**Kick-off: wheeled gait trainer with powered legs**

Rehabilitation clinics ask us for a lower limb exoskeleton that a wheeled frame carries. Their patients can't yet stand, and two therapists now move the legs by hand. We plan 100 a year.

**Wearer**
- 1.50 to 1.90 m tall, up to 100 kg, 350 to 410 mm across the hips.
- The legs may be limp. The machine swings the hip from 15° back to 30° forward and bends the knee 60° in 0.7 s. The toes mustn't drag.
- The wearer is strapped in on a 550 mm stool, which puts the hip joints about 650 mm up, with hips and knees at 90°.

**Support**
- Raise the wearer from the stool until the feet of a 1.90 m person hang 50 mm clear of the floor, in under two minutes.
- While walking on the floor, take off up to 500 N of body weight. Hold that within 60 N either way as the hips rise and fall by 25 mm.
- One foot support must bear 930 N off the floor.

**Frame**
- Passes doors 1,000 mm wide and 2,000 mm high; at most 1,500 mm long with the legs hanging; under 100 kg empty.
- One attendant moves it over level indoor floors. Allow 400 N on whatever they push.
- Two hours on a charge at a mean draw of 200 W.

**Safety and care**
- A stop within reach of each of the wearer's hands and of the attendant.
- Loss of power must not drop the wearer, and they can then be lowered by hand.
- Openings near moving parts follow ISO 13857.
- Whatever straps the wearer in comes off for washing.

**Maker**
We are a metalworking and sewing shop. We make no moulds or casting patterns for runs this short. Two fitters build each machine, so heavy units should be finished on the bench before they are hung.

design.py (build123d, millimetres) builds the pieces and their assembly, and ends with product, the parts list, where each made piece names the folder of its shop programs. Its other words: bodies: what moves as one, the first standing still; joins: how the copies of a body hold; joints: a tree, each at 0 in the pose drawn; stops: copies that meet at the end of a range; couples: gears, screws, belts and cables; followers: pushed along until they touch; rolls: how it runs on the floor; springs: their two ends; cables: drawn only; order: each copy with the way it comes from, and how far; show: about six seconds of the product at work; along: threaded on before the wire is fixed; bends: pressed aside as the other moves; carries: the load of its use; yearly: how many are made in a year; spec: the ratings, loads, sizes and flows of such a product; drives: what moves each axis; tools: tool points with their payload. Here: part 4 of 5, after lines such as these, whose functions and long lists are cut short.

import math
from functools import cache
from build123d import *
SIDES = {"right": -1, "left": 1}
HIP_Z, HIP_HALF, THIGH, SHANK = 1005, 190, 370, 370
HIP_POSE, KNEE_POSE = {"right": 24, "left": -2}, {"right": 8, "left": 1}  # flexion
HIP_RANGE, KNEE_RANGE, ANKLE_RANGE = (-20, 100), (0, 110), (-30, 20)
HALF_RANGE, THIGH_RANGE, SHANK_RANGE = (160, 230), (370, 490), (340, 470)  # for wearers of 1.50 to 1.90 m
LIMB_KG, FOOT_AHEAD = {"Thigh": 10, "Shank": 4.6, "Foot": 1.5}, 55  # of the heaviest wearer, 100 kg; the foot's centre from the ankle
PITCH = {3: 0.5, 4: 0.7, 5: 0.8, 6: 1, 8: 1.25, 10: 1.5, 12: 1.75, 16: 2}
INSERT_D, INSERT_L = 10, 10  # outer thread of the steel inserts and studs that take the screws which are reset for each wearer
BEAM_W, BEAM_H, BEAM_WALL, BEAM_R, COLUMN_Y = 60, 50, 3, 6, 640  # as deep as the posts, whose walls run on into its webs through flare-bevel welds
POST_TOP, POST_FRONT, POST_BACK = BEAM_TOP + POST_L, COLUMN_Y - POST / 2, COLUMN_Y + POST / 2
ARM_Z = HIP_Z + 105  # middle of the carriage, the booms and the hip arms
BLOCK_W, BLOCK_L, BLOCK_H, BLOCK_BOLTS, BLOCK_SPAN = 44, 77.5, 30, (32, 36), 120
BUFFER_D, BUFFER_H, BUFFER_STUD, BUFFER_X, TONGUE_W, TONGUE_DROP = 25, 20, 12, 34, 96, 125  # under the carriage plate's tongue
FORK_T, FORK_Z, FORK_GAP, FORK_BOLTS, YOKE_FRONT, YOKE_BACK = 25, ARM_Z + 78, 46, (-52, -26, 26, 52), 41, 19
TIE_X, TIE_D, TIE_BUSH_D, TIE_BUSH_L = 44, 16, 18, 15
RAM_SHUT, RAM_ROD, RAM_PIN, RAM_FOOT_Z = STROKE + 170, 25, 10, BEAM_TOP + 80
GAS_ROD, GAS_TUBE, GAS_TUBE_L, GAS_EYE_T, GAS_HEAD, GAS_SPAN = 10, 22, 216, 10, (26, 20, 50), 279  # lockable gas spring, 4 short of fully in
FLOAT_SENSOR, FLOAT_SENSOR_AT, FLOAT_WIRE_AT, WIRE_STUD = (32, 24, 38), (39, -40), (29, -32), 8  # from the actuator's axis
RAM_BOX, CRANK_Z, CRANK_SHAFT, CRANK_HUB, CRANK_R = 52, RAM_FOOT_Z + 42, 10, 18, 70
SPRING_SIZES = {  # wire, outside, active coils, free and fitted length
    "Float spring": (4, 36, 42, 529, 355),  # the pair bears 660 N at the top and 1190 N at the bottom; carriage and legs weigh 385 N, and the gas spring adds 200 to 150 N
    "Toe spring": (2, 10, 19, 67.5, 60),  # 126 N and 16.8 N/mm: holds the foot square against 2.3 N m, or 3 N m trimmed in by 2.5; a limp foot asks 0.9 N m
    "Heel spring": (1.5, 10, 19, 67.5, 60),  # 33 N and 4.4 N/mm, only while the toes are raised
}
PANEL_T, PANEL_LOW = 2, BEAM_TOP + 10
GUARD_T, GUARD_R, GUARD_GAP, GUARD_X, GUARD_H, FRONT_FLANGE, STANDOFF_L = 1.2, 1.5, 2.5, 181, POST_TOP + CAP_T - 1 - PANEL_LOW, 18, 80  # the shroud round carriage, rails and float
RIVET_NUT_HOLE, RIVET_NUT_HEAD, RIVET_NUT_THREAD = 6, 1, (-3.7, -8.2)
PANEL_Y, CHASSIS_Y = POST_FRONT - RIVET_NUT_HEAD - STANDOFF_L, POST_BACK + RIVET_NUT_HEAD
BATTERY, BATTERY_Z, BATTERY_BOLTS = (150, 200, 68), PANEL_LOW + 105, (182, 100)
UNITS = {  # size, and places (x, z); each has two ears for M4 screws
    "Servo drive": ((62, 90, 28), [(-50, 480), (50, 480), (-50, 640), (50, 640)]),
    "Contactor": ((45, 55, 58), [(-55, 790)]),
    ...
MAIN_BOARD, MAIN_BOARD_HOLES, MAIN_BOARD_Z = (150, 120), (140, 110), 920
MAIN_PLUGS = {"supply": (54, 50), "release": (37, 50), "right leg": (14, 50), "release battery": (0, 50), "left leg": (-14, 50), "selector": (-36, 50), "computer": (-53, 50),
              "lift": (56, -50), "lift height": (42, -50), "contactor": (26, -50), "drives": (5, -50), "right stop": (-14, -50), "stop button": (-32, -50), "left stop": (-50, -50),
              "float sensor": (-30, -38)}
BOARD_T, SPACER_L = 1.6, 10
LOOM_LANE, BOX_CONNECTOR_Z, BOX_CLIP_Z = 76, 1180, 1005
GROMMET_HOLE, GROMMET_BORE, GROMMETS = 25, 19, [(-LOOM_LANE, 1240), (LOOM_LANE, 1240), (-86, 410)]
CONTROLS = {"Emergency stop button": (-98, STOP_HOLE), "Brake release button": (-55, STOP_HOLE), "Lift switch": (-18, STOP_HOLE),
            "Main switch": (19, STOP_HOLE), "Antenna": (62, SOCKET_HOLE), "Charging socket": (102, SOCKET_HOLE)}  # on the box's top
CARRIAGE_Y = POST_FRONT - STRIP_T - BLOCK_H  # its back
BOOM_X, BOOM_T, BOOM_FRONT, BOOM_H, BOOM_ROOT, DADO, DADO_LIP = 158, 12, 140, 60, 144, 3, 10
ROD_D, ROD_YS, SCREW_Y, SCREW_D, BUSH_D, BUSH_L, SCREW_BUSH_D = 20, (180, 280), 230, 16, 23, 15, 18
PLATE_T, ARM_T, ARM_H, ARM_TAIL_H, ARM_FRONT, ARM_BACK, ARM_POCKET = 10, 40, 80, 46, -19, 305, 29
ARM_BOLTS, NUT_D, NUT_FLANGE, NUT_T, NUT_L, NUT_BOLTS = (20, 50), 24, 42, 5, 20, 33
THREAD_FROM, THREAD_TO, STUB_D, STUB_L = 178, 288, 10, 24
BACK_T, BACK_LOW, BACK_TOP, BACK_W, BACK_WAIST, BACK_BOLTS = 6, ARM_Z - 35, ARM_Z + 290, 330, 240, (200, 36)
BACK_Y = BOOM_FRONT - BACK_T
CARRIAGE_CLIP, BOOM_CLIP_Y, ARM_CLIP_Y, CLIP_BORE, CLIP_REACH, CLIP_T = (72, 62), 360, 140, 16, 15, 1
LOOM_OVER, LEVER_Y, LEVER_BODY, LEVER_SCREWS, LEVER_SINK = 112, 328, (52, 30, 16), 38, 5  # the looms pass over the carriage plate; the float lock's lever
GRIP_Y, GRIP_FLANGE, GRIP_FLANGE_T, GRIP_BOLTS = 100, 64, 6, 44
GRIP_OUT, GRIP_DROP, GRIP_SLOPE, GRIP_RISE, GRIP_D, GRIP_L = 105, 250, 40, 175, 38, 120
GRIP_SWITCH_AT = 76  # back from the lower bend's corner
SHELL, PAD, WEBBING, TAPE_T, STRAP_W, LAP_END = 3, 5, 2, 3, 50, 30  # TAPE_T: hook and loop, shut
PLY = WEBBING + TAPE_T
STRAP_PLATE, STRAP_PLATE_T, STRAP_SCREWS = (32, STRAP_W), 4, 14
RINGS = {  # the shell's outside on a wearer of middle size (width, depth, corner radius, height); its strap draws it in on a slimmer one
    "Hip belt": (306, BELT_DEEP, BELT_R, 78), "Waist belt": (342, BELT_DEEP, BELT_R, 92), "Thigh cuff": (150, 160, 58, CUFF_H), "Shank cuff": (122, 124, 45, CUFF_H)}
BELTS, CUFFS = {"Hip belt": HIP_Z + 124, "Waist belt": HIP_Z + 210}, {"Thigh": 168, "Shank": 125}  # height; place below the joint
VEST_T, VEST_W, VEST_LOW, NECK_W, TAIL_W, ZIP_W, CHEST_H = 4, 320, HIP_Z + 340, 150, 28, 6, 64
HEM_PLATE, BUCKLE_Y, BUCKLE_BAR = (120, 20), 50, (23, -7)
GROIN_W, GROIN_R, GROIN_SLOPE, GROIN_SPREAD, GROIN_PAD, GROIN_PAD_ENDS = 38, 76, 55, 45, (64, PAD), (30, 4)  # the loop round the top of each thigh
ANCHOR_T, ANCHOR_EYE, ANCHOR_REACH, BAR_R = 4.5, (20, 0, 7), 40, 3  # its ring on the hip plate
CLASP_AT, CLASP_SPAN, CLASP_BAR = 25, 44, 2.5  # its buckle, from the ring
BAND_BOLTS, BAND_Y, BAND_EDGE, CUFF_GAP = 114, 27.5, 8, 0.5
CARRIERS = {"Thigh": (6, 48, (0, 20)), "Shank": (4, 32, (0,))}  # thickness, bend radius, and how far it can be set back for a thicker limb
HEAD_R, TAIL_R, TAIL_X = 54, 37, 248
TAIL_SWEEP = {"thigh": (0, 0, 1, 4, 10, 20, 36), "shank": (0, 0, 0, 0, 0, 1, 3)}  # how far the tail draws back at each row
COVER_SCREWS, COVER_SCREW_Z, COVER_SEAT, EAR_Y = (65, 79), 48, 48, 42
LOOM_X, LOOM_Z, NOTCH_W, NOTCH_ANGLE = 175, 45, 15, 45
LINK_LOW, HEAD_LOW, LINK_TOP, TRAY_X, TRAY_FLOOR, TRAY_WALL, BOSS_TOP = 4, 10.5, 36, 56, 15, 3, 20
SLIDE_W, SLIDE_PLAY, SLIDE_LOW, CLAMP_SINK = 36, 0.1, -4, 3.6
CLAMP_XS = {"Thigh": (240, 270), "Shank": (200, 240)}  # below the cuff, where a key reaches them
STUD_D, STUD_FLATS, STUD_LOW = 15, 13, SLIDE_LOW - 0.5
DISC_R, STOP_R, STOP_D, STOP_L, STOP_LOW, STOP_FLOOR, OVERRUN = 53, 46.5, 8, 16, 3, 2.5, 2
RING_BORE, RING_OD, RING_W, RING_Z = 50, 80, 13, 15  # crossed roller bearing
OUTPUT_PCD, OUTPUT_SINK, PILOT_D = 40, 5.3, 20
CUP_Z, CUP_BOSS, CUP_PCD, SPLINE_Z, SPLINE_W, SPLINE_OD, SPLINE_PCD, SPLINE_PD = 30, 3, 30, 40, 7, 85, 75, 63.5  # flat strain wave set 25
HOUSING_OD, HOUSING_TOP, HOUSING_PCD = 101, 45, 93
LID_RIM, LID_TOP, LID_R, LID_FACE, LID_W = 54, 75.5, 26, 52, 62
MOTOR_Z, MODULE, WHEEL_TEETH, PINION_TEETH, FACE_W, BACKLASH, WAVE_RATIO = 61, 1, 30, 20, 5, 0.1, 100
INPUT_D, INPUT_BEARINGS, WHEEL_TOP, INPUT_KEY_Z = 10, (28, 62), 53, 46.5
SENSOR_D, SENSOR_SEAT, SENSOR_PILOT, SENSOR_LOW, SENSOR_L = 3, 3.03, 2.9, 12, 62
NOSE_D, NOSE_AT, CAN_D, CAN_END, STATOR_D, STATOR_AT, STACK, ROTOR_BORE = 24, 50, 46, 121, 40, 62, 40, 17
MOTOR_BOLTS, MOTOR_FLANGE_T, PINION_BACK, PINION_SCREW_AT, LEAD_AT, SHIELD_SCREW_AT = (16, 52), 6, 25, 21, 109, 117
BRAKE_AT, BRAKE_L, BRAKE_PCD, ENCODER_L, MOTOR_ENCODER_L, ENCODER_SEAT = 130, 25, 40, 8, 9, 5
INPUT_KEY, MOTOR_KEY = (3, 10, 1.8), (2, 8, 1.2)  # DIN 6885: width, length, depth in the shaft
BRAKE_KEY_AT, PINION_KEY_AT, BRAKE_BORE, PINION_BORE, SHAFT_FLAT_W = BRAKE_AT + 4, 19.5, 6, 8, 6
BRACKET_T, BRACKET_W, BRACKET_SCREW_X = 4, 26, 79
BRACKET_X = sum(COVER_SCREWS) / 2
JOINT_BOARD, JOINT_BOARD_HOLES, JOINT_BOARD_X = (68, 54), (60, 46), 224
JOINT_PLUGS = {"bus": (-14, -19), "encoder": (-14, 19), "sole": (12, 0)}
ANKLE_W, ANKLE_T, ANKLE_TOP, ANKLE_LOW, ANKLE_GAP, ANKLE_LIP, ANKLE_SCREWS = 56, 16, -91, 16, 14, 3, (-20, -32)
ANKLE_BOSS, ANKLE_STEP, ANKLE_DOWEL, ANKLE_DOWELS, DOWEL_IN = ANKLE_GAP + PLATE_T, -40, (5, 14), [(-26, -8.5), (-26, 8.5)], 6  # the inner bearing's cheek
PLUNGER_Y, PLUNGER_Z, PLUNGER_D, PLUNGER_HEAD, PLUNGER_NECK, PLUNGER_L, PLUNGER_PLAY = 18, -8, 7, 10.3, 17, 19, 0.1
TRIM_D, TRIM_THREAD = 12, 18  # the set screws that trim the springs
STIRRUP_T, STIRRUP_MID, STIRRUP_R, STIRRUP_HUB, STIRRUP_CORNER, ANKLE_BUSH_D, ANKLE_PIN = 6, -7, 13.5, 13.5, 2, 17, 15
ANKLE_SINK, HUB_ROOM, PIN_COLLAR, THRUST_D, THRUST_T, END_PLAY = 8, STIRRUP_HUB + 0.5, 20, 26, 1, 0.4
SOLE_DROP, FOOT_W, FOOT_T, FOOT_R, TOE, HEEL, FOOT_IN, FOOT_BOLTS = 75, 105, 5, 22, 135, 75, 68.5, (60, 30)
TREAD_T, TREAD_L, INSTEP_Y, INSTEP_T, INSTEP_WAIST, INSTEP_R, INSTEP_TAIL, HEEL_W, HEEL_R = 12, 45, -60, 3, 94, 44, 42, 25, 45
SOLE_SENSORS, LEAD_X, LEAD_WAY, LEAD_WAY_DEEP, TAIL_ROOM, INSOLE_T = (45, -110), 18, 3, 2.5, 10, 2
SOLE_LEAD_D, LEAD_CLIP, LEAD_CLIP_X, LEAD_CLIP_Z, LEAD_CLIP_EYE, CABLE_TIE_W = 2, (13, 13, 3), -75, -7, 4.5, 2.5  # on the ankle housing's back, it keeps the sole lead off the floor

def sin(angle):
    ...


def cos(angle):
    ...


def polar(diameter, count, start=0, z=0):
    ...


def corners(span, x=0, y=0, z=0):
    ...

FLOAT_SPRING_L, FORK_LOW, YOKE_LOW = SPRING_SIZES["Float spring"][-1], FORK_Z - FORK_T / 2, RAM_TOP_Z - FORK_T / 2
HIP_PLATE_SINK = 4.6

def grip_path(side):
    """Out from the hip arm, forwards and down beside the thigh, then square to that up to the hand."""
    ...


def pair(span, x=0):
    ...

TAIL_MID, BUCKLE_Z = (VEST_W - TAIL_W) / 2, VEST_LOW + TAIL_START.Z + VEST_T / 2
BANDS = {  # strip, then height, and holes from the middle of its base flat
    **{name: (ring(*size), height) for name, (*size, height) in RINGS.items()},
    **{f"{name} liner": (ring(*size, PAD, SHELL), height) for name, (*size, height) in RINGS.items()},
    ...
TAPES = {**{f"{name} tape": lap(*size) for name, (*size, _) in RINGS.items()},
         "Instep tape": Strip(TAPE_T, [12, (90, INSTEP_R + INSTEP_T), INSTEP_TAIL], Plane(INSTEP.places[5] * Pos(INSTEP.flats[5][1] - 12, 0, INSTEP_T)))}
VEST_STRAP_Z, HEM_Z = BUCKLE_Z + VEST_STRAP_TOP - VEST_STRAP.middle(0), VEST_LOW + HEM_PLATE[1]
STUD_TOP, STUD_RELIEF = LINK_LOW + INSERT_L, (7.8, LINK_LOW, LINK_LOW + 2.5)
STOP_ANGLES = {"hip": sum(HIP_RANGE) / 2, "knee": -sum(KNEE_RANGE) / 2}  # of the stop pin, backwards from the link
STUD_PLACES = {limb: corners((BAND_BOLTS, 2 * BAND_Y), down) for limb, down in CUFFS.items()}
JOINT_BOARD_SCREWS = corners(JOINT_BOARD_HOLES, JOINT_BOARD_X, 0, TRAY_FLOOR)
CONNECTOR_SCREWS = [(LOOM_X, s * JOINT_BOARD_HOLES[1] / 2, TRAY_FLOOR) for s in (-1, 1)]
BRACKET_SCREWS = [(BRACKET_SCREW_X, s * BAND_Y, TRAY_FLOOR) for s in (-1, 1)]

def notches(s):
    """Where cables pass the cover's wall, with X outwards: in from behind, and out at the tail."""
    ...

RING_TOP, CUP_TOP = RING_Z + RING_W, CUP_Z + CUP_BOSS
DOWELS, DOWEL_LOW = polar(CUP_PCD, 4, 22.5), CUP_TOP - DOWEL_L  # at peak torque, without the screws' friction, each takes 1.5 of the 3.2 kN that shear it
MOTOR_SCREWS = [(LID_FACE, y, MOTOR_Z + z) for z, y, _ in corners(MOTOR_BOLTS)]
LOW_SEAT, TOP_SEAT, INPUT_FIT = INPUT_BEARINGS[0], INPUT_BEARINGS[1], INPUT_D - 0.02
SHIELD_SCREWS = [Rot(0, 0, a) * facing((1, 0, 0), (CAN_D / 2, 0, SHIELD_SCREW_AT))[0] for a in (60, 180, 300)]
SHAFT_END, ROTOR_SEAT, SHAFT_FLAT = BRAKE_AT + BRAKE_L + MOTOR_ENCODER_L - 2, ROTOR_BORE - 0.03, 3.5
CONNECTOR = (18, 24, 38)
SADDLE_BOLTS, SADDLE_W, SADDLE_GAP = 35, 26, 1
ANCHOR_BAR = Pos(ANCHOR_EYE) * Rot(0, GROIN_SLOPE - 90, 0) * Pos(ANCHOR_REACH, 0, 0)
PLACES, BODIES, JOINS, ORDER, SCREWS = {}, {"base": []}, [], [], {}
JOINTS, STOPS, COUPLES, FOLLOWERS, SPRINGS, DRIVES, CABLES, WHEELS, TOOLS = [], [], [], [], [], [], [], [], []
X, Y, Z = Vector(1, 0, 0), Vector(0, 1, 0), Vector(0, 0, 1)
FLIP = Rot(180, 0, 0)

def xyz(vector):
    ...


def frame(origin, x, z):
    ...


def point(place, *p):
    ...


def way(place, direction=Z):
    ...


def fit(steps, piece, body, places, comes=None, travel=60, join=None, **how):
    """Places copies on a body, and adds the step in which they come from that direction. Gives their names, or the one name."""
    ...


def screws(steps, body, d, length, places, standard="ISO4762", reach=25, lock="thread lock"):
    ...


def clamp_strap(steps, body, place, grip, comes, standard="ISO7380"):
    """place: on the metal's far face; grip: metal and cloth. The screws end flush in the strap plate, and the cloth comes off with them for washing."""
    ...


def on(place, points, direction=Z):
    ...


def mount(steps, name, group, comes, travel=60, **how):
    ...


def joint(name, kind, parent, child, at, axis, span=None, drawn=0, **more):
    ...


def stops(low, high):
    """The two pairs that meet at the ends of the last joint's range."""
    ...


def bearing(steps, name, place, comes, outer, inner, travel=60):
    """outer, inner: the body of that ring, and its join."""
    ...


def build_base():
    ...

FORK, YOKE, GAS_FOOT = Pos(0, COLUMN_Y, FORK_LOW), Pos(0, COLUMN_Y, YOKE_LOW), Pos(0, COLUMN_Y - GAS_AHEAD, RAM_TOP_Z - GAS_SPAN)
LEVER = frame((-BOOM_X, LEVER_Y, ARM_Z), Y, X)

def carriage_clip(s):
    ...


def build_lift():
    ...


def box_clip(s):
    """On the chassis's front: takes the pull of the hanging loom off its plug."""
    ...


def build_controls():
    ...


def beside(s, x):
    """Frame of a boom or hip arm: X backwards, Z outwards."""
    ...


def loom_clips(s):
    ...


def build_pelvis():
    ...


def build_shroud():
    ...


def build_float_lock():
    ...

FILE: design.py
def grip_switch_place(s):
    _, out, bend, _ = grip_path(s)
    along = (bend - out).normalized()
    return frame(Vector(s * (HIP_HALF + PLATE_T + ARM_T), GRIP_Y, ARM_Z) + bend - along * GRIP_SWITCH_AT, X * s, along * s)  # outwards, so that the thigh cover comes off past it


def build_grip(side, s):
    group, body = [], f"{side} hip arm"
    at = beside(s, HIP_HALF + PLATE_T + ARM_T) * Pos(GRIP_Y, 0, 0)
    *_, bend, tip = grip_path(s)
    end = frame(at.position + tip, X, bend - tip)
    flange = fit(group, "Grip flange", body, at)
    tube = fit(group, f"{side.title()} grip arm", body, Pos(at.position), X * s, join=("weld", flange))
    fit(group, "Handgrip", body, end, -way(end), GRIP_L + 10, ("press", tube))
    fit(group, "Grip cap", body, end, -way(end), 25, ("glue", tube))
    mount(ORDER, f"{side} grip", group, X * s)
    screws(ORDER, body, 6, 16, on(at, corners((GRIP_BOLTS, GRIP_BOLTS), z=GRIP_FLANGE_T)))
    switch = grip_switch_place(s)
    fit(ORDER, "Grip stop switch", body, switch, X * s, 14)
    fit(ORDER, "Switch saddle", body, switch, X * -s, 14)
    screws(ORDER, body, 4, 16, on(switch, [(-7.5, y, 0) for y, _ in pair(SADDLE_BOLTS)], -X))

def build_ring(steps, name, body, at, metal):
    """A belt or cuff, on metal of this thickness."""
    group, along = [], way(at)
    strap = fit(group, f"{name} strap", body, at)
    fit(group, f"{name} tape", body, at, along, 100, ("sew", strap))
    shell = fit(group, name, body, at, along, 100, ("sew", strap))
    fit(group, f"{name} liner", body, at, along, 100, ("sew", shell))
    mount(steps, f"sewn {strap.lower()}", group, way(at, -Y), 150)
    clamp_strap(steps, body, at * frame((0, RINGS[name][1] / 2 + STRAP_PLATE_T + WEBBING + metal, 0), X, Y), metal + WEBBING, along)


def build_harness():
    group, plate = [], frame((0, BOOM_FRONT, ARM_Z), X, -Y)
    fit(group, "Back plate", "carriage", plate)
    for name, z in BELTS.items():
        build_ring(group, name, "carriage", Pos(0, 0, z), BACK_T)
    at = Pos(0, BACK_Y, VEST_LOW)
    vest = fit(group, "Vest", "carriage", at, -Y)
    fit(group, "Vest zip", "carriage", at, -Y, join=("sew", vest))
    for s in SIDES.values():
        clamp_strap(group, "carriage", frame((s * HEM_PLATE[0], BOOM_FRONT, HEM_Z), Z, Y), BACK_T + VEST_T, X * s)
        buckle = fit(group, "Strap buckle", "carriage", Pos(s * TAIL_MID, BUCKLE_Y, BUCKLE_Z), join=("clamp", vest), along=vest)
        fit(group, "Vest strap", "carriage", Pos(s * TAIL_MID, BUCKLE_Y, BUCKLE_Z), join=("tie", buckle), in_place="threaded")
        clamp_strap(group, "carriage", frame((s * TAIL_MID, BOOM_FRONT, VEST_STRAP_Z), X, Y), BACK_T + WEBBING, X * s)
    mount(ORDER, "harness", group, -Y, 400)
    screws(ORDER, "carriage", 6, 20, on(plate, corners(BACK_BOLTS, z=BACK_T)), "ISO7380")


MOTOR = frame((0, 0, MOTOR_Z), Z, X)  # in the link's frame


def build_motor(name, at, link):
    steps, rotor, tail, spins, back = [], [], [], f"{name} rotor", way(at)
    can = fit(steps, "Motor can", link, at)
    stator = fit(steps, "Motor stator", link, at * Pos(0, 0, STATOR_AT), back, 70, ("glue", can))
    shaft = fit(rotor, "Motor shaft", spins, at)
    magnets = fit(rotor, "Motor rotor", spins, at * Pos(0, 0, STATOR_AT), back, 100, ("glue", shaft))
    bearing(rotor, "Bearing 6800", at * Pos(0, 0, NOSE_AT), -back, (link, "press", can), (spins, "press", shaft))
    mount(steps, spins, rotor, back, 120)
    # The tail bearing is pressed into its shield on the bench. Both go on by a sleeve on the inner ring, through the shield's bore, with the shaft's nose on the anvil.
    shield = fit(tail, "End shield", link, at)
    bearing(tail, "Bearing 688", at * Pos(0, 0, CAN_END), -back, (link, "press", shield), (spins, "press", shaft))
    mount(steps, f"{name} shield", tail, back)
    screws(steps, link, 3, 8, [at * place for place in SHIELD_SCREWS], "ISO10642")
    fit(steps, "Motor key", spins, at * frame((BRAKE_BORE / 2 - MOTOR_KEY[2], 0, BRAKE_KEY_AT), Z, X), way(at, X), 10)
    fit(steps, "Brake disc", spins, at * Pos(0, 0, BRAKE_AT), back)
    fit(steps, "Brake body", link, at * Pos(0, 0, BRAKE_AT), together=True)
    fit(steps, "Motor encoder", link, at * Pos(0, 0, BRAKE_AT + BRAKE_L), back)
    fit(steps, "Motor encoder disc", spins, at * Pos(0, 0, SHAFT_END), join=("glue", shaft), together=True)
    screws(steps, link, 3, 35, on(at, polar(BRAKE_PCD, 3, 0, BRAKE_AT + BRAKE_L + ENCODER_SEAT)))
    fit(steps, "Motor key", spins, at * frame((MOTOR_KEY[2] - PINION_BORE / 2, 0, PINION_KEY_AT), Z, -X), way(at, -X), 10)
    pinion = fit(steps, "Bevel pinion", spins, at, -back, 20)
    screws(steps, spins, 4, 4, on(at, [(SHAFT_FLAT + 4, 0, PINION_SCREW_AT)], X), "ISO4026")
    return steps, stator, magnets, pinion


def build_drive(side, kind, at, above, parent, link, span, drawn):
    """One joint with the link below it, as built on the bench; above is the frame of the link that holds its output. Gives the steps."""
    s, name, steps, out, down = SIDES[side], f"{side} {kind}", [], way(at), way(at, X)
    shafting = f"{name} input"
    housing = fit(steps, "Link", link, at)
    fit(steps, "Stop pin", link, at * Pos(STOP_R * cos(STOP_ANGLES[kind]), s * STOP_R * sin(STOP_ANGLES[kind]), STOP_LOW), -out, 20, ("press", housing))
    number = housing.rpartition("-")[2]
    flange, shaft, lid = (f"{piece}-{number}" for piece in ("Output flange", "Input shaft", "Gear lid"))
    bearing(steps, "Crossed roller", at * Pos(0, 0, RING_Z), out, (link,), (parent,))
    fit(steps, "Output flange", parent, above, out)
    fit(steps, "Seal sleeve", parent, at, -out, 20)
    fit(steps, "Output seal", link, at * Pos(0, 0, HEAD_LOW), -out, 20, ("press", housing))
    rod = fit(steps, "Sensor rod", parent, at * Pos(0, 0, SENSOR_LOW), out, 30, ("glue", flange))
    fit(steps, "Joint housing", link, at, out)
    cup = fit(steps, "Flexspline", parent, above * Pos(0, 0, CUP_Z), out)
    screws(steps, parent, 4, 10, on(above, polar(CUP_PCD, 8, 0, CUP_TOP)))
    dowels = [above * Pos(x, y, DOWEL_LOW) * Rot(0, 0, math.degrees(math.atan2(x, -y))) for x, y, _ in DOWELS]  # each slot lies in the line of the load
    fit(steps, "Flexspline dowel", parent, dowels, out, 30, ("press", flange, cup))
    fit(steps, "Circular spline", link, at * Pos(0, 0, SPLINE_Z), out)
    screws(steps, link, 3, 12, on(at, polar(SPLINE_PCD, 12, 15, SPLINE_Z + SPLINE_W)))
    inner = []
    fit(inner, "Input shaft", shafting, at)
    fit(inner, "Input key", shafting, at * frame((INPUT_D / 2 - INPUT_KEY[2], 0, INPUT_KEY_Z), Z, X), down, 10)
    plug = fit(inner, "Wave generator", shafting, at * Pos(0, 0, SPLINE_Z), out)
    wheel = fit(inner, "Bevel wheel", shafting, at * Pos(0, 0, MOTOR_Z) * FLIP, out)
    fit(inner, "Circlip", shafting, at * Pos(0, 0, WHEEL_TOP), out, 20, ("snap", shaft))
    bearing(inner, "Bearing 688", at * Pos(0, 0, LOW_SEAT), -out, (parent, "press", flange), (shafting, "press", shaft))
    bearing(inner, "Bearing 688", at * Pos(0, 0, TOP_SEAT), out, (link, "press", lid), (shafting, "press", shaft))
    mount(steps, shafting, inner, out)
    fit(steps, "Gear lid", link, at, out)
    screws(steps, link, 4, 25, on(at, polar(HOUSING_PCD, 8, 22.5, LID_RIM)))
    fit(steps, "Output encoder magnet", parent, at * Pos(0, 0, SENSOR_LOW + SENSOR_L - 4), out, 10, ("glue", rod))
    fit(steps, "Output encoder", link, at * Pos(0, 0, LID_TOP) * Rot(0, 0, 60), out)
    screws(steps, link, 3, 12, on(at, polar(BRAKE_PCD, 3, 60, LID_TOP + ENCODER_SEAT)))
    fit(steps, "Cover bracket", link, at * Pos(BRACKET_X, 0, TRAY_FLOOR), out)
    screws(steps, link, 4, 10, on(at * Pos(0, 0, BRACKET_T), BRACKET_SCREWS))
    motor, stator, magnets, pinion = build_motor(name, at * MOTOR, link)
    mount(steps, f"{name} motor", motor, down, 80)
    screws(steps, link, 3, 12, on(at * Pos(MOTOR_FLANGE_T, 0, 0), MOTOR_SCREWS, X))
    fit(steps, "Loom connector", link, at * Pos(LOOM_X, 0, TRAY_FLOOR), out)
    screws(steps, link, 3, 12, on(at * Pos(0, 0, 6), CONNECTOR_SCREWS))
    fit(steps, "Board spacer", link, on(at, JOINT_BOARD_SCREWS), out)
    fit(steps, "Joint board", link, at * Pos(JOINT_BOARD_X, 0, TRAY_FLOOR + SPACER_L), out)
    screws(steps, link, 3, 16, on(at * Pos(0, 0, SPACER_L + BOARD_T), JOINT_BOARD_SCREWS))
    axis = -X if kind == "hip" else X
    joint(name, "hinge", parent, link, point(at, 0, 0, RING_Z + RING_W / 2), axis, span, drawn)
    joint(shafting, "hinge", link, shafting, point(at, 0, 0, SPLINE_Z), out)
    joint(f"{name} rotor", "hinge", link, f"{name} rotor", point(at, STATOR_AT, 0, MOTOR_Z), down)
    COUPLES.append({"follows": shafting, "drive": name, "ratio": WAVE_RATIO * round(axis.dot(out)), "between": [plug, cup], "unit": True})
    COUPLES.append({"follows": f"{name} rotor", "drive": shafting, "ratio": WHEEL_TEETH / PINION_TEETH, "between": [pinion, wheel]})
    # 0.48 N m x 150 x 65% = 47 N m; 4000 rpm / 150 = 160 degrees a second; the drive limits the peak to 0.93 N m.
    # With the heaviest wearer's limp leg the hip holds 43 N m at a stride's end (30 degrees), and 85 N m level, for seconds only; the knee 21 N m.
    # At the longest setting these are 52 and 103 N m: there the controller bends the knee before the hip passes 60 degrees, as in sitting.
    DRIVES.append({"joint": name, "by": [stator, magnets], "rated": 47, "peak": 91, "speed": 160, "brake": True})
    return steps


def build_slide(steps, side, limb, at, end, span, length):
    link, body = f"{side} {limb.lower()}", f"{side} {limb.lower()} slide"
    fit(steps, "Clamp insert", link, [at * Pos(x, 0, PLATE_T) for x in CLAMP_XS[limb]], -way(at), 20)
    fit(steps, "Cuff stud", link, on(at, STUD_PLACES[limb]), -way(at), 20)  # inserts and studs go in with strong thread lock
    slide = fit(steps, f"{limb} slide", body, end, -way(at), 30)
    upper, lower = screws(steps, link, 6, 16, on(at, [(x, 0, CLAMP_SINK) for x in CLAMP_XS[limb]], -Z), "ISO7380", lock="nylon patch")
    joint(f"{link} length", "slide", link, body, point(at, CLAMP_XS[limb][0], 0, PLATE_T), way(at, X), span, length, holds_by=[upper, slide])
    stops((slide, lower), (slide, upper))


def foot_frame(ankle):
    return frame(point(ankle, SOLE_DROP, 0, -FOOT_IN), X, -way(ankle, X))


def lead_clip(ankle, s):
    return ankle * frame((LEAD_CLIP_X, s * ANKLE_W / 2, LEAD_CLIP_Z), X, Y * s)


def build_ankle(steps, side, at):
    """The housing with the inner bush and both springs. It goes on over the ankle pin, and two dowels set its bush in line with the slide's."""
    s, slide, group, inward, up = SIDES[side], f"{side} shank slide", [], -way(at), -way(at, X)
    housing, rods = fit(group, f"{side.title()} ankle housing", slide, at), {}
    fit(group, "Ankle bush", slide, at * Pos(0, 0, -ANKLE_BOSS), inward, 20, ("press", housing))
    for piece, y in (("Toe spring", s * PLUNGER_Y), ("Heel spring", -s * PLUNGER_Y)):
        body, tip, end = f"{side} {piece.lower()} rod", on(at, [(0, y, PLUNGER_Z)], -X)[0], PLUNGER_L + SPRING_SIZES[piece][-1]
        rods[body] = fit(group, "Spring rod", body, tip, up, 100)
        spring = fit(group, piece, slide, tip * Pos(0, 0, PLUNGER_L), up, 80)
        screws(group, slide, TRIM_D, TRIM_D, [tip * Pos(0, 0, end + TRIM_D)], "ISO4026", lock="nylon patch")
        joint(body, "slide", slide, body, point(tip, 0, 0, PLUNGER_NECK), up, (0, 11))
        SPRINGS.append({"copy": spring, "from": [body, xyz(point(tip, 0, 0, PLUNGER_L))], "to": [slide, xyz(point(tip, 0, 0, end))]})
    fit(group, "Lead clip", slide, lead_clip(at, s), way(at, Y) * s, 20, ("glue", housing))
    mount(steps, f"{side} ankle", group, inward, 20)
    screws(steps, slide, 5, 25, on(at, [(x, 0, ANKLE_SINK - ANKLE_BOSS) for x in ANKLE_SCREWS], -Z))
    return housing, rods


def build_foot(steps, side, at):
    slide, foot, group, inward, up = f"{side} shank slide", f"{side} foot", [], -way(at), -way(at, X)
    bar, sole = f"Shank slide-{len(PLACES['Shank slide'])}", foot_frame(at)
    fit(steps, "Ankle bush", slide, at, inward, 20, ("press", bar))
    fit(steps, "Ankle dowel", slide, [at * Pos(x, y, DOWEL_IN - ANKLE_DOWEL[1]) for x, y in ANKLE_DOWELS], inward, 20, ("press", bar))
    fit(steps, "Thrust pad", slide, at * Pos(0, 0, -THRUST_T), inward, 20)
    stirrup = fit(group, "Stirrup", foot, at)
    fit(group, "Ankle pin", foot, at, inward, 30, ("weld", stirrup))
    plate = fit(group, "Foot plate", foot, sole, up, 20)
    screws(group, foot, 4, 10, on(sole, corners(FOOT_BOLTS)), "ISO10642")
    fit(group, "Tread", foot, [sole * Pos(0, y, -FOOT_T - TREAD_T) * Rot(0, 0, a) for y, a in ((HEEL, 0), (-TOE, 180))], -up, 20, ("glue", plate))
    fit(group, "Sole sensor", foot, [sole * Pos(0, y, 0) for y in SOLE_SENSORS], up, 20, ("glue", plate))
    fit(group, "Insole", foot, sole, up, 20, ("glue", plate))
    arch = sole * Pos(0, INSTEP_Y, 0) * Rot(0, 0, 90 + 90 * SIDES[side])  # the tail points outwards
    instep = fit(group, "Instep strap", foot, arch, in_place="wound")
    clamp_strap(group, foot, arch, FOOT_T + INSTEP_T, -up, "ISO10642")
    fit(group, "Instep tape", foot, arch, way(sole, -Y), 60, ("sew", instep))
    fit(group, "Heel strap", foot, sole * Pos(0, 0, 5 + HEEL_W / 2), way(sole, Y), 160, ("sew", instep))
    mount(steps, foot, group, inward, 30)
    fit(steps, "Thrust pad", slide, at * Pos(0, 0, -ANKLE_GAP), inward, 20)
    housing, rods = build_ankle(steps, side, at)
    joint(f"{side} ankle", "hinge", slide, foot, point(at, 0, 0, STIRRUP_MID), -X, ANKLE_RANGE)
    stops((stirrup, housing), (stirrup, housing))
    FOLLOWERS.extend({"joint": body, "between": [rod, stirrup], "toward": -1} for body, rod in rods.items())
    TOOLS.append({"on": plate, "at": xyz(point(sole, 0, -FOOT_AHEAD, 0)), "payload_kg": LIMB_KG["Foot"]})


def dress_link(side, limb, at):
    """The cuff on its carrier."""
    s, link, group, t = SIDES[side], f"{side} {limb.lower()}", [], CARRIERS[limb][0]
    piece, toward = ("Thigh band", s) if limb == "Thigh" else ("Shin bar", -s)
    foot = at * Pos(CUFFS[limb], 0, 0) * Rot(0, 0, 0 if toward > 0 else 180)
    centre = foot * frame((0, 0, STUD_LOW - t - CUFF_GAP - PLY - WEBBING - RINGS[f"{limb} cuff"][0] / 2), -Z, X)
    carrier = fit(group, piece, link, foot)
    build_ring(group, f"{limb} cuff", link, centre, t)
    TOOLS.append({"on": carrier, "at": xyz(centre.position), "payload_kg": LIMB_KG[limb]})
    mount(ORDER, f"{link} cuff", group, way(foot, Y), 10, path=[xyz(way(at) * -2), xyz(way(foot, Y) * 150)])
    # Tightened by key to 3 kN each; the drive's peak pries a row of two with 1 kN.
    fit(ORDER, "Knurled screw", link, on(foot, corners((BAND_BOLTS, 2 * BAND_Y), z=STUD_LOW - t), -Z), -way(at), 20)


def build_leg(side, s):
    hip, shin = HIP_POSE[side], HIP_POSE[side] - KNEE_POSE[side]
    thigh = frame((s * HIP_HALF, 0, HIP_Z), (0, -sin(hip), -cos(hip)), X * s)
    knee = thigh * Pos(THIGH, 0, 0)
    shank = frame(knee.position, (0, -sin(shin), -cos(shin)), X * s)
    ankle, pelvis, arm = shank * Pos(SHANK, 0, 0), frame(thigh.position, -Z, X * s), f"{side} hip arm"
    upper = build_drive(side, "hip", thigh, pelvis, arm, f"{side} thigh", HIP_RANGE, HIP_POSE[side])
    fit(upper, "Hip plate", arm, pelvis, X * -s, 30)
    screws(upper, arm, 5, 16, on(pelvis, polar(OUTPUT_PCD, 8, 22.5, OUTPUT_SINK), -Z))
    build_slide(upper, side, "Thigh", thigh, knee, THIGH_RANGE, THIGH)
    lower = build_drive(side, "knee", shank, knee, f"{side} thigh slide", f"{side} shank", KNEE_RANGE, KNEE_POSE[side])
    build_slide(lower, side, "Shank", shank, ankle, SHANK_RANGE, SHANK)
    build_foot(lower, side, ankle)
    for steps, link, at in ((upper, f"{side} thigh", thigh), (lower, f"{side} shank", shank)):
        for piece, mouth in zip(("Loom grommet", "Knee loom grommet") if steps is upper else ("Knee loom grommet", "Lead grommet"), notches(s)):
            fit(steps, piece, link, at * mouth, X * s, 20)
        fit(steps, f"{link.capitalize()} cover", link, at, X * s)
        for e in (-1, 1):
            screws(steps, link, 4, 10, on(at, [(x, e * COVER_SEAT, COVER_SCREW_Z) for x in COVER_SCREWS], Y * e), "ISO7380")
    mount(upper, f"{side} lower leg", lower, X * s, 20)
    screws(upper, f"{side} thigh slide", 5, 16, on(knee, polar(OUTPUT_PCD, 8, 22.5, OUTPUT_SINK), -Z))
    mount(ORDER, f"{side} leg", upper, -Y, 80)
    screws(ORDER, arm, 8, 20, on(pelvis, corners(ARM_BOLTS[::-1], HIP_Z - ARM_Z, 0, HIP_PLATE_SINK), -Z), "ISO7380")
    return thigh, shank, ankle


def build_groin_strap(side, s):
    """A closed loop in line with the hip axis, which cannot ride off the thigh. Half the wearer pulls its anchor with 610 N."""
    body, seat = f"{side} hip arm", frame((s * HIP_HALF, 0, ARM_Z), -Z, X * -s)
    anchor = fit(ORDER, "Strap anchor", body, seat, X * -s, 20)
    screws(ORDER, body, 8, 14, [seat * Pos(0, 0, ANCHOR_T)], "ISO7380")
    down = way(seat * ANCHOR_BAR, X)
    at = frame((seat * ANCHOR_BAR).position, down, down.cross(Y))
    buckle = fit(ORDER, "Groin buckle", body, at * Rot(0, 0, -GROIN_SPREAD) * Location((CLASP_AT + CLASP_SPAN / 2, -BAR_R - WEBBING - CLASP_BAR, 0), (90, 0, 0)), -Y)
    strap = fit(ORDER, "Groin strap", body, at, join=("tie", anchor, buckle), in_place="threaded")  # its ends are hemmed into stops once it is threaded
    fit(ORDER, "Groin pad", body, at, way(at) * -s, 70, ("sew", strap))


build_base()
build_lift()
build_controls()
build_pelvis()
build_float_lock()
build_shroud()
LEGS = {side: build_leg(side, s) for side, s in SIDES.items()}
for hand, (thigh_at, shank_at, _) in LEGS.items():
    build_grip(hand, SIDES[hand])
    dress_link(hand, "Thigh", thigh_at)
    dress_link(hand, "Shank", shank_at)
    build_groin_strap(hand, SIDES[hand])
build_harness()


# ---------------------------------------------------------------- Cables
LOOM_D, KNEE_LOOM_D = 12, 9  # screened flexing cable: 6 x 1 mm2 and 24 signal cores; 3 x 1 mm2 and 16
LEAD_D, BRANCH_D, POWER_D, BEND = 3, 3.6, 4, 3.3  # bends have a radius of BEND diameters
WORLD = Location()


def run(body, place, *points):
    """A stretch that is fast to one body, by its corners."""
    return body, [point(place, *p) for p in points]


def cable(d, *runs, finish="black rubber"):
    """Rounds the corners of each run; between two runs the cable hangs free."""
    through = []
    for body, points in runs:
        ways = [(b - a).normalized() for a, b in zip(points, points[1:])]
        backs = [0, *[BEND * d * math.tan(math.radians(u.get_angle(v) / 2)) for u, v in zip(ways, ways[1:])], 0]
        for k, along in enumerate(ways):
            start, end = points[k] + along * backs[k], points[k + 1] - along * backs[k + 1]
            through += [[body, xyz(p), xyz(along)] for p in ([start, end] if (end - start).dot(along) > 1 else [end if k else start])]
    CABLES.append({"d": d, "finish": finish, "through": through})


BOX = frame((0, CHASSIS_Y + PANEL_T, 0), -X, Y)  # X to the wearer's right, Y up, Z off the chassis


def on_unit(name, k, dx, dy):
    size, places = UNITS[name]
    return [(dx - places[k][0], places[k][1] + dy, size[2])]


def on_board(plug):
    return [(MAIN_PLUGS[plug][0], MAIN_BOARD_Z + MAIN_PLUGS[plug][1], SPACER_L + BOARD_T)]


def wire(d, start, end, lane, high, finish="black rubber"):
    """In the control box: off its terminal, across to its lane, along it and to the other terminal."""
    (x0, y0, _), (x1, y1, _) = start[-1], end[-1]
    points = [*start, (x0, y0, high), (lane, y0, high), (lane, y1, high), (x1, y1, high), *end[::-1]]
    cable(d, run("base", BOX, *dict.fromkeys(points)), finish=finish)


def wire_controls():
    def battery(x, high):
        return [(x, BATTERY_Z + BATTERY[1] / 2 + rise, high) for rise in (0, 30)]

    def panel(name, dx, high, length=47, drop=30):
        return [(dx - CONTROLS[name][0], POST_TOP - length - down, high) for down in (0, drop)]

    red, grey, relay_x = "red rubber", "grey rubber", -UNITS["Contactor"][1][0][0]
    wire(POWER_D, battery(40, 44), panel("Main switch", 5, 44, drop=95), 112, 44, red)
    wire(POWER_D, panel("Main switch", -5, 50), [(relay_x - UNITS["Contactor"][0][0] / 2, 808, 50)], -24, 50, red)
    wire(BRANCH_D, panel("Main switch", 0, 48, drop=85), on_unit("Converter", 0, -20, 30), -19, 48, red)
    wire(BRANCH_D, battery(60, 52), on_unit("Converter", 0, 20, 30), 112, 52)
    for k, load in enumerate([*[("Servo drive", n) for n in range(4)], ("Braking resistor", 0)]):
        wire(BRANCH_D, on_unit("Contactor", 0, 0, -22 + 4 * k), on_unit(*load, 0, 30), 8 - 4 * k, 72, red)
        wire(BRANCH_D, battery(4 * k - 16, 42), on_unit(*load, 0, -30), 4 * k - 16, 42)
    wire(POWER_D, battery(-50, 44), panel("Charging socket", 0, 44, 20), -102, 44)
    wire(LEAD_D, panel("Antenna", 0, 44, 12, 20), on_unit("Gait computer", 0, -7, 35), -62, 44)
    for k, (x, _) in enumerate(UNITS["Servo drive"][1]):  # motor phases and encoder to the loom connectors
        s, knee = -math.copysign(1, x), k < 2
        for d, dy, finish in ((5, -4, "orange rubber"), (POWER_D, 4, "green rubber")):
            wire(d, on_unit("Servo drive", k, 15 * s, 3 * dy), [(s * (LOOM_LANE + (7 if knee else -7)), BOX_CONNECTOR_Z + dy, CONNECTOR[2])], s * (116 - dy), 58 if knee else 66, finish)
    wire(LEAD_D, on_board("drives"), on_unit("Servo drive", 2, -15, 10), MAIN_PLUGS["drives"][0], 56, grey)  # CAN and safe torque off, from drive to drive
    for start, end in (((2, -15, -10), (0, -15, 10)), ((0, -15, -10), (1, 15, -10)), ((1, 15, 10), (3, 15, -10))):
        wire(LEAD_D, on_unit("Servo drive", *start), on_unit("Servo drive", *end), on_unit("Servo drive", *start)[0][0], 56, grey)
    for side, s in SIDES.items():  # brakes, 5 V and CAN
        wire(POWER_D, on_board(f"{side} leg"), [(-s * LOOM_LANE, BOX_CONNECTOR_Z + 4, CONNECTOR[2])], MAIN_PLUGS[f"{side} leg"][0], 60, grey)
    wire(POWER_D, on_board("supply"), on_unit("Converter", 0, -8, -30), MAIN_PLUGS["supply"][0], 50, grey)
    wire(POWER_D, on_board("computer"), on_unit("Gait computer", 0, 2, -40), MAIN_PLUGS["computer"][0], 50, grey)
    wire(POWER_D, on_board("release battery"), on_unit("Release battery", 0, 20, -40), MAIN_PLUGS["release battery"][0], 50, grey)
    wire(LEAD_D, on_board("contactor"), on_unit("Contactor", 0, 0, 20), MAIN_PLUGS["contactor"][0], 72, grey)
    for name, plug, lane in (("Emergency stop button", "stop button", 98), ("Brake release button", "release", 82), ("Lift switch", "selector", 18)):
        wire(POWER_D, on_board(plug), panel(name, 0, 42), lane, 42, grey)
    x, z = GROMMETS[2]
    for name, d, shift in (("lift", POWER_D, 2.5), ("lift height", LEAD_D, -2.5)):
        plug, lane, motor = on_board(name)[0], shift - x, (67, RAM_FOOT_Z + 135 - shift, COLUMN_Y - BOX.position.Y)
        cable(d, run("base", BOX, plug, (*plug[:2], 36), (lane, plug[1] - 4 + 2 * shift, 36), (lane, z + shift, 36), (lane, z + shift, motor[2]), (lane, *motor[1:]), motor))


def hanging_loop(s, shift, aside=0):
    """Through the grommet, down through the chassis's clip, and in a loop up to the carriage's clip. Gives its corners, and the place in that clip."""
    x, top, low = s * (LOOM_LANE + shift), GROMMETS[0][1] + aside, ARM_Z - 260 + aside  # with the carriage right down, the loop still clears the stop bar
    clip, held = [point(place, CLIP_REACH + shift, 0, CLIP_BORE / 2 + CLIP_T + aside) for place in (carriage_clip(s), box_clip(s))]
    return [(x, POST_BACK + 30, top), (x, COLUMN_Y - 20 - aside, top), (x, COLUMN_Y - 20 - aside, top - 60), held + Z * 30, (x, held.Y, low), (clip.X, clip.Y, low), (clip.X, clip.Y, low + 40)], clip


def from_board(plug, hanging):
    pin, (x, _, top) = point(BOX, *on_board(plug)[0]), hanging[0]
    return run("base", WORLD, pin, pin + Y * 64, (x, pin.Y + 64, top), *hanging[1:])


def through_slot(s, z):
    """Over the carriage plate's corner, and out of the shroud above the boom."""
    return [(s * (BOOM_X + BOOM_T / 2), y, z) for y in (CARRIAGE_Y - 2, PANEL_Y - 35)]


def to_hip_arm(side, shift):
    """The way that loom and stop cord share: the hanging loop, the boom's slot and its clip, and a bow to the hip arm."""
    s, over = SIDES[side], ARM_Z + LOOM_OVER - shift
    boom, arm = [point(clip, CLIP_REACH, 0, CLIP_BORE / 2 + CLIP_T + shift) for clip in loom_clips(s)]
    hanging, clip = hanging_loop(s, shift)
    carried = run("carriage", WORLD, clip - Z * 10, (clip.X, clip.Y, over), *through_slot(s, over), (boom.X + 3 * s, BOOM_CLIP_Y + 90, over - 25), boom + Y * 32, boom - Y * 27, boom + Vector(0, -39, 16))
    return hanging, carried, [arm + Vector(-s * 12, 40, 55), arm + Z * 55, arm - Z * 25]


def wire_float():
    hanging, clip = hanging_loop(1, 3.2, 5.5)
    outlet = point(FORK, FLOAT_SENSOR_AT[0] + FLOAT_SENSOR[0] / 2, FLOAT_SENSOR_AT[1], FORK_T + 20)
    cable(LEAD_D, from_board("float sensor", hanging), run("carriage", WORLD, clip - Z * 10, clip + Z * 15, (clip.X, outlet.Y, outlet.Z), outlet))
    start, end = point(FORK, *FLOAT_WIRE_AT, FORK_T + FLOAT_SENSOR[2]), point(YOKE, *FLOAT_WIRE_AT, -WIRE_STUD)  # the sensor's own wire, off its sprung drum
    CABLES.append({"d": 0.5, "finish": "stainless steel", "through": [["carriage", xyz(start), xyz(Z)], ["lift rod", xyz(end), xyz(Z)]]})
    head, lane, over = point(GAS_FOOT, -GAS_HEAD[0] / 2 - 11, 0, 40), -TIE_X - TIE_BUSH_D - 7, ARM_Z + LOOM_OVER + 12
    inlet = point(LEVER, LEVER_BODY[0] / 2, 8, LEVER_BODY[2] / 2)  # the float lock's Bowden cable
    cable(5, run("carriage", WORLD, head, head + Z * 30, (lane, head.Y, FORK_LOW - 25), (lane, head.Y, over - 35), (lane - 35, CARRIAGE_Y + 8, over), *through_slot(-1, over), inlet + Vector(0, 90, 75), inlet + Y * 35, inlet))


def wire_link(body, at):
    face, floor = LOOM_X - CONNECTOR[0] / 2, TRAY_FLOOR + SPACER_L + BOARD_T
    (bus_x, bus_y), (spi_x, spi_y) = [(JOINT_BOARD_X + JOINT_PLUGS[plug][0], JOINT_PLUGS[plug][1]) for plug in ("bus", "encoder")]
    cable(POWER_D, run(body, at, (face, 0, 21), (LEAD_AT - 1, 0, 21), (LEAD_AT - 1, 0, MOTOR_Z - 16)), finish="orange rubber")
    cable(LEAD_D, run(body, at, (face, 7, 26), (BRAKE_AT + 15, 7, 26), (BRAKE_AT + 15, 7, MOTOR_Z - 22)))
    cable(LEAD_D, run(body, at, (LOOM_X + 3, 0, TRAY_FLOOR + CONNECTOR[2]), (LOOM_X + 3, 0, MOTOR_Z + 4), (BRAKE_AT + BRAKE_L + MOTOR_ENCODER_L, 0, MOTOR_Z + 4)))
    cable(LEAD_D, run(body, at, (face + CONNECTOR[0], -8, 46), (bus_x, bus_y, 46), (bus_x, bus_y, floor)))
    cable(LEAD_D, run(body, at, (17, 17, LID_TOP + 2), (30, 30, LID_TOP + 2), (70, 30, LID_TOP + 2), (LOOM_X - 5, 28, 60), (spi_x, spi_y, 60), (spi_x, spi_y, floor)))

def wire_leg(side, s, thigh, shank, ankle):
    upper, lower, foot = f"{side} thigh", f"{side} shank", f"{side} foot"
    hanging, carried, clipped = to_hip_arm(side, -POWER_D / 2)
    plug = (hanging[0][0], hanging[0][1], BOX_CONNECTOR_Z + CONNECTOR[0] / 2)
    inlet = (LOOM_X, s * CONNECTOR[1] / 2, LOOM_Z)
    outlet = [(TAIL_X, 0, LOOM_Z), (TAIL_X + 56 * cos(NOTCH_ANGLE), s * 56 * sin(NOTCH_ANGLE), LOOM_Z)]
    cable(LOOM_D, run("base", WORLD, plug, *hanging), carried, run(f"{side} hip arm", WORLD, *clipped),
          run(upper, thigh, (LOOM_X, s * 185, LOOM_Z), (LOOM_X + 105, s * 185, LOOM_Z), (LOOM_X, s * 62, LOOM_Z), inlet))
    cable(KNEE_LOOM_D, run(upper, thigh, (LOOM_X + CONNECTOR[0] / 2, 0, LOOM_Z), *outlet, (TAIL_X + 80, s * 54, LOOM_Z + 32)),
          run(lower, shank, (LOOM_X - 50, s * 150, LOOM_Z + 24), (LOOM_X + 30, s * 140, LOOM_Z), (LOOM_X, s * 70, LOOM_Z), inlet))
    wire_link(upper, thigh)
    wire_link(lower, shank)
    sole, plug_x, (heel, toe) = foot_frame(ankle), JOINT_BOARD_X + JOINT_PLUGS["sole"][0], SOLE_SENSORS
    sunken = 1 - LEAD_WAY_DEEP
    cable(SOLE_LEAD_D, run(lower, shank, (plug_x, 0, TRAY_FLOOR + SPACER_L + BOARD_T), (plug_x, 0, LOOM_Z), *outlet, (TAIL_X + 40, s * 75, LOOM_Z - 10)),  # a bow, slack at the longest shank
          run(f"{side} shank slide", lead_clip(ankle, s), (-40, 0, 25), (-25, 0, LEAD_CLIP_EYE), (15, 0, LEAD_CLIP_EYE), (40, 0, 40)),  # through its clip, and a bow that is slack with the toes up
          run(foot, sole, (LEAD_X + s * 12, HEEL + 10, 36), (LEAD_X, HEEL + 10, sunken), (LEAD_X, heel, sunken)))
    cable(1.2, run(foot, sole, (LEAD_X, heel, sunken), (LEAD_X, toe, sunken)))  # two of its cores go on to the toe
    for y in SOLE_SENSORS:
        cable(0.5, run(foot, sole, (LEAD_X, y, sunken), (LEAD_X - TAIL_ROOM / 2 - 0.5, y, 0.4)))  # the sensor's flat tail


def wire_grip(side, s):
    hanging, carried, clipped = to_hip_arm(side, LOOM_D / 2)
    body, switch = f"{side} hip arm", grip_switch_place(s)
    outlet = point(switch, 24, 0, -s * SADDLE_W / 2)
    cable(POWER_D, from_board(f"{side} stop", hanging), carried, run(body, WORLD, *clipped[:-1], clipped[-1] - Z * 20, (outlet.X, GRIP_Y, ARM_Z - 45), outlet - way(switch) * s * 70, outlet))


def hang_cords():
    # Two cords are knotted round the left stop switch, one with a tie and one with a plug
    knot, grey = Pos(point(grip_switch_place(1), 2, -23, 0)), "#4a4a55 rubber"
    for d, finish, points in (
        (POWER_D, grey, [(0, 0, 0), (18, 4, -58), (23, 4, -195), (22, 4, -410)]),
        (6, "black fabric", [(-4, -1, -193), (23, -1, -195), (54, -1, -230)]),
        (2.5, "black rubber", [(0, 0, 0), (-5, 4, -52), (-28, 4, -88), (-45, 4, -65), (-20, 10, -44), (30, 10, -46), (48, 10, -80), (53, 10, -131)]),
        (8, grey, [(53, 10, -131), (74, 10, -164)]),
        (2.5, "black rubber", [(-17, -15, 22), (-40, -15, 44), (-60, -15, 12), (-48, -10, -12), (-22, -5, -12), (-9, -3, 2)]),
    ):
        cable(d, run("left hip arm", knot, *points), finish=finish)
    tab = Pos(-RINGS["Waist belt"][0] / 2 - PLY, -20, BELTS["Waist belt"] - STRAP_W / 2)
    cable(5, run("carriage", tab, (0, 0, 4), (-35, 0, 4), (-65, 0, -4)), finish="black fabric")  # the waist belt's pull cord


wire_controls()
wire_float()
for hand, frames in LEGS.items():
    wire_leg(hand, SIDES[hand], *frames)
    wire_grip(hand, SIDES[hand])
hang_cords()


# ---------------------------------------------------------------- Pieces
def made(folder, material, finish, **more):
    return {"folder": folder, "material": material, "finish": finish, **more}


def bought(name, material, finish, grams, **more):
    return {"bought": name, "material": material, "finish": finish, "grams": grams, **more}


def thread(male, d, start, end, pitch=None):
    return {"male": male, "d": d, "pitch": pitch or PITCH[d], "from": list(start), "to": list(end)}


def axial(male, d, start, end, pitch=None):
    return [thread(male, d, (0, 0, start), (0, 0, end), pitch)]


S235, S355, C45, STAINLESS, AL6061, AL7075, AL5052 = "mild steel S235", "structural steel S355", "steel C45", "stainless steel 304", "aluminium 6061-T6", "aluminium 7075-T6", "aluminium 5052-H32"
WHITE, RED, SLATE, PALE, CLOTH = "#f0eeea paint", "#b02c2a paint", "#5d6b7a paint", "aluminium", "black fabric"
REDUCER = "strain wave reducer, flat cup component set 25, 100 to 1, 47 N m"
TORQUE_MOTOR = "frameless torque motor 40 x 40, bore 17, 0.48 N m, 48 V, 200 W, 4000 rpm, with thermistor"
ROLLER_RING = "crossed roller bearing 50 x 80 x 13, split outer ring, 20.9 kN"
BRAKE = "spring-applied brake 0.5 N m, 24 V, bore 6, 46 x 25"
RAM = "electric linear actuator 24 V, 6000 N, 5 mm/s, stroke 500, self-locking, push only, with hand drive, end switches and 10k position potentiometer"
GUIDE = "profile rail and carriage 20, standard, 760 long, 17.8 kN"
GAS_SPRING = "lockable gas spring 10/22, stroke 150, 150 N, oil damped, rigid in pull to 2000 N, eyes 10, release head for a Bowden cable"
LOCK_LEVER = "release lever for lockable gas springs, with a detent at both ends, and its Bowden cable"
OPTICAL = "optical kit encoder 48 x 9, bore 6, 5 V, 4096 steps with commutation signals"
CASTORS = {"Front": "swivel castor 75 x 25, polyurethane, stem M12 x 25, 100 kg", "Rear": "swivel castor with brake 75 x 25, polyurethane, stem M12 x 25, 100 kg"}
PIECES = {
    **{name: made(name.lower().replace(" ", "_"), material, finish) for material, finish, names in [
        (S235, WHITE, ["Base rail", "Castor boss", "Rail pad", "Beam flange", "Cross beam", "Left post", "Right post", "Column cap", "Rail seat", "Actuator tab", "Push handle", "Stop bar"]),
        (S355, SLATE, ["Grip flange", "Left grip arm", "Right grip arm"]),
        ("structural steel S700MC", "zinc steel", ["Stirrup"]),
        (AL5052, WHITE, ["Front panel", "Side guard", "Column lid", "Shroud floor", "Chassis", "Control box cover"]),
        (AL6061, "black paint", ["Thigh band", "Foot plate"]),
        (AL6061, PALE, ["Back plate", "Carriage plate", "Lift fork", "Lift yoke", "Tie rod sleeve", "Boom", "Pelvis beam", "Handwheel", "Grip cap", "Gear lid", "Motor can"]),
        (AL7075, PALE, ["Left hip arm", "Right hip arm", "Tie rod", "Hip plate", "Thigh slide", "Shank slide", "Output flange", "Joint housing", "Left ankle housing", "Right ankle housing"]),
        (C45, "bright steel", ["Input shaft", "Motor shaft", "End shield", "Seal sleeve", "Spring rod"]),
        ("hardened shaft steel", "chrome", ["Guide rod"]),
        (STAINLESS, "stainless steel", ["Ankle pin", "Spring seat", "Sensor rod", "Cover bracket", "Strap plate"]),
        ("stainless spring steel 301", "stainless steel", ["Shin bar"]),
        ("acetal (POM)", "white plastic", ["Thrust pad", "Spring guide"]),
        ("spring steel", "spring steel", list(SPRING_SIZES)),
        ("PA12", RED, [f"{side} {limb} cover" for side in ("Left", "Right") for limb in TAIL_SWEEP]),
        ("rubber", "black rubber", ["Tread", "Insole"]),
        ("fabric", CLOTH, ["Vest", *BANDS]),  # polyester spacer fabric and webbing; the cut seals its edges
        ("FR4", "green", ["Joint board", "Supervisor board"]),
    ] for name in names},
    "Width screw": made("width_screw", C45, "blackened steel", threads=[*axial(True, SCREW_D, THREAD_FROM, THREAD_TO), *axial(True, SCREW_D, -THREAD_FROM, -THREAD_TO)]),
    "Cuff stud": made("cuff_stud", C45, "zinc steel", threads=[*axial(True, INSERT_D, STUD_RELIEF[2], STUD_TOP), *axial(False, 5, STUD_LOW, STUD_TOP)]),
    "Link": made("link", AL6061, PALE, threads=[thread(False, INSERT_D, (x, y, LINK_LOW), (x, y, TRAY_FLOOR)) for places in STUD_PLACES.values() for x, y, _ in places]),
    **{f"{side} width nut": made(f"{side.lower()}_width_nut", "phosphor bronze", "bronze", threads=axial(False, SCREW_D, -NUT_T, NUT_L)) for side in ("Left", "Right")},
    **{name: {"bought": f"{standard} M{d}x{length}", **({"finish": "zinc steel"} if standard == "ISO7380" else {})} for name, (standard, d, length) in SCREWS.items()},
    **{name: bought(f"sew-on hook and loop tape {STRAP_W} wide, both halves, {tape.length:.0f} long", "fabric", CLOTH, round(0.035 * tape.length)) for name, tape in TAPES.items()},
    **{f"Bearing {size} {ring} ring": {"bought": f"BEARING {size}"} for size in (688, 6800) for ring in ("inner", "outer")},
    **{f"Clinch nut M{d}": {"bought": f"CLINCH M{d}"} for d in (3, 4)},
    "Lock nut": {"bought": "ISO7040 M8"},
    "Stop pin": {"bought": f"ISO2338 {STOP_D}x{STOP_L}"},
    "Flexspline dowel": bought("slotted spring pin ISO 8752 3 x 8, heavy duty, 6.32 kN", "spring steel", "oiled spring steel", 0.26, flexible=True),
    "Output encoder magnet": bought("ring magnet 6 x 3 x 4, magnetised across", "neodymium", "nickel", 0.6),
    "Rivet nut": bought("blind rivet nut M4, flat head, sheet 0.5-3, steel", "zinc steel", "zinc steel", 1.3, set=True, threads=axial(False, 4, *RIVET_NUT_THREAD)),
    "Clamp insert": bought("solid threaded insert for metal M6 x 10, outside M10, steel", "steel", "blackened steel", 3.3, threads=[*axial(False, 6, 0, INSERT_L), *axial(True, INSERT_D, 0, INSERT_L)]),
    "Strap anchor": bought("bolt-on harness anchor with swivel ring, M8, for 38 mm webbing, 15 kN, steel", "alloy steel", "blackened steel", 66),
    "Groin buckle": bought("quick-release harness buckle for 38 mm webbing, adjustable at both ends, 9 kN, aluminium", "aluminium", "black paint", 52),
    "Rail plug": bought("tube end plug for tube 70 x 70 x 2", "polyethylene", "#3a3733 plastic", 27),
    **{f"{end} castor head": bought(name, "zinc steel", "zinc steel", 69, threads=axial(True, 12, 0, 25)) for end, name in CASTORS.items()},
    **{f"{end} castor fork": bought(name, "zinc steel", "dark grey paint", 150) for end, name in CASTORS.items()},
    **{f"{end} castor wheel": bought(name, "polyurethane", "#3c3a38 plastic", 101) for end, name in CASTORS.items()},
    "Lift rail": bought(GUIDE, "bearing steel", "ground steel", 1680),
    "Lift block": bought(GUIDE, "bearing steel", "ground steel", 300, threads=[thread(False, 5, p, (*p[:2], BLOCK_H - 6)) for p in corners(BLOCK_BOLTS, z=BLOCK_H)]),
    "Lift buffer": bought("polyurethane stop buffer 25 x 20 on a steel plate, stud M6 x 12", "polyurethane", "black plastic", 22, threads=axial(True, 6, 0, -BUFFER_STUD)),
    "Float buffer": bought("polyurethane buffer ring 25 x 16 x 20, 80 Shore A", "polyurethane", "black plastic", 7),
    "Lockable gas spring tube": bought(GAS_SPRING, "steel, painted", "black paint", 207),
    "Lockable gas spring rod": bought(GAS_SPRING, "steel rod, zinc die-cast head", "zinc steel", 225),
    "Gas spring spacer": bought("spacer ring 10.5 x 25 x 10, aluminium", "aluminium", "aluminium", 11),
    "Float lock body": bought(LOCK_LEVER, "pa6", "black plastic", 45),
    "Float lock lever": bought(LOCK_LEVER, "pa6", "yellow plastic", 14),
    "Float sensor": bought("miniature draw-wire potentiometer, 250 mm, 10k, 0.25%", "pa6", "black plastic", 35),
    "Sensor wire stud": bought("wire end stud M4 x 8 for a draw-wire sensor", "brass", "nickel", 3, threads=axial(True, 4, 0, WIRE_STUD)),
    "Panel standoff": bought("male-female hexagon standoff M4 x 80 + 10, 8 across flats, aluminium", "aluminium", "aluminium", 12, threads=[*axial(True, 4, 0, -10), *axial(False, 4, STANDOFF_L - 10, STANDOFF_L)]),
    "Slot brush": bought(f"self-adhesive brush strip 7 x 18, {GUARD_H} long", "pa6", "grey plastic", 25, flexible=True),
    "Lift actuator housing": bought(RAM, "aluminium and zinc", "aluminium", 1900),
    "Lift actuator rod": bought(RAM, "stainless steel", "chrome", 1200),
    "Lift actuator hand shaft": bought(RAM, "steel", "zinc steel", 25),
    "Hand crank": bought("hand crank 70, bore 10, tapped M6 for a set screw", "aluminium", "black paint", 55, threads=[thread(False, 6, (CRANK_SHAFT / 2, 0, CRANK_HUB / 2), (12, 0, CRANK_HUB / 2))]),
    "Lower actuator pin": bought("shoulder screw 10 x 30, M8, ISO 7379, 12.9", "alloy steel 12.9", "blackened steel", 33, threads=axial(True, 8, -2.6, -13)),
    "Upper actuator pin": bought("shoulder screw 10 x 70, M8, ISO 7379, 12.9", "alloy steel 12.9", "blackened steel", 57, threads=axial(True, 8, -2.6, -13)),
    "Ankle bush": bought("wrapped composite bush 15 x 17 x 10", "mild steel strip with sintered bronze and PTFE lining", "tin-plated steel", 3.8),
    "Ankle dowel": {"bought": "ISO2338 {}x{}".format(*ANKLE_DOWEL)},
    "Grommet": bought("push-in rubber grommet for a 25 mm hole, bore 19, 2 mm panel", "rubber", "black rubber", 3),
    "Emergency stop button": bought("emergency stop button 22 mm, 40 mm head, twist release, 2 NC, one-piece body", "pa6", "red plastic", 56, threads=axial(True, 22, -0.5, -13, 1.5)),
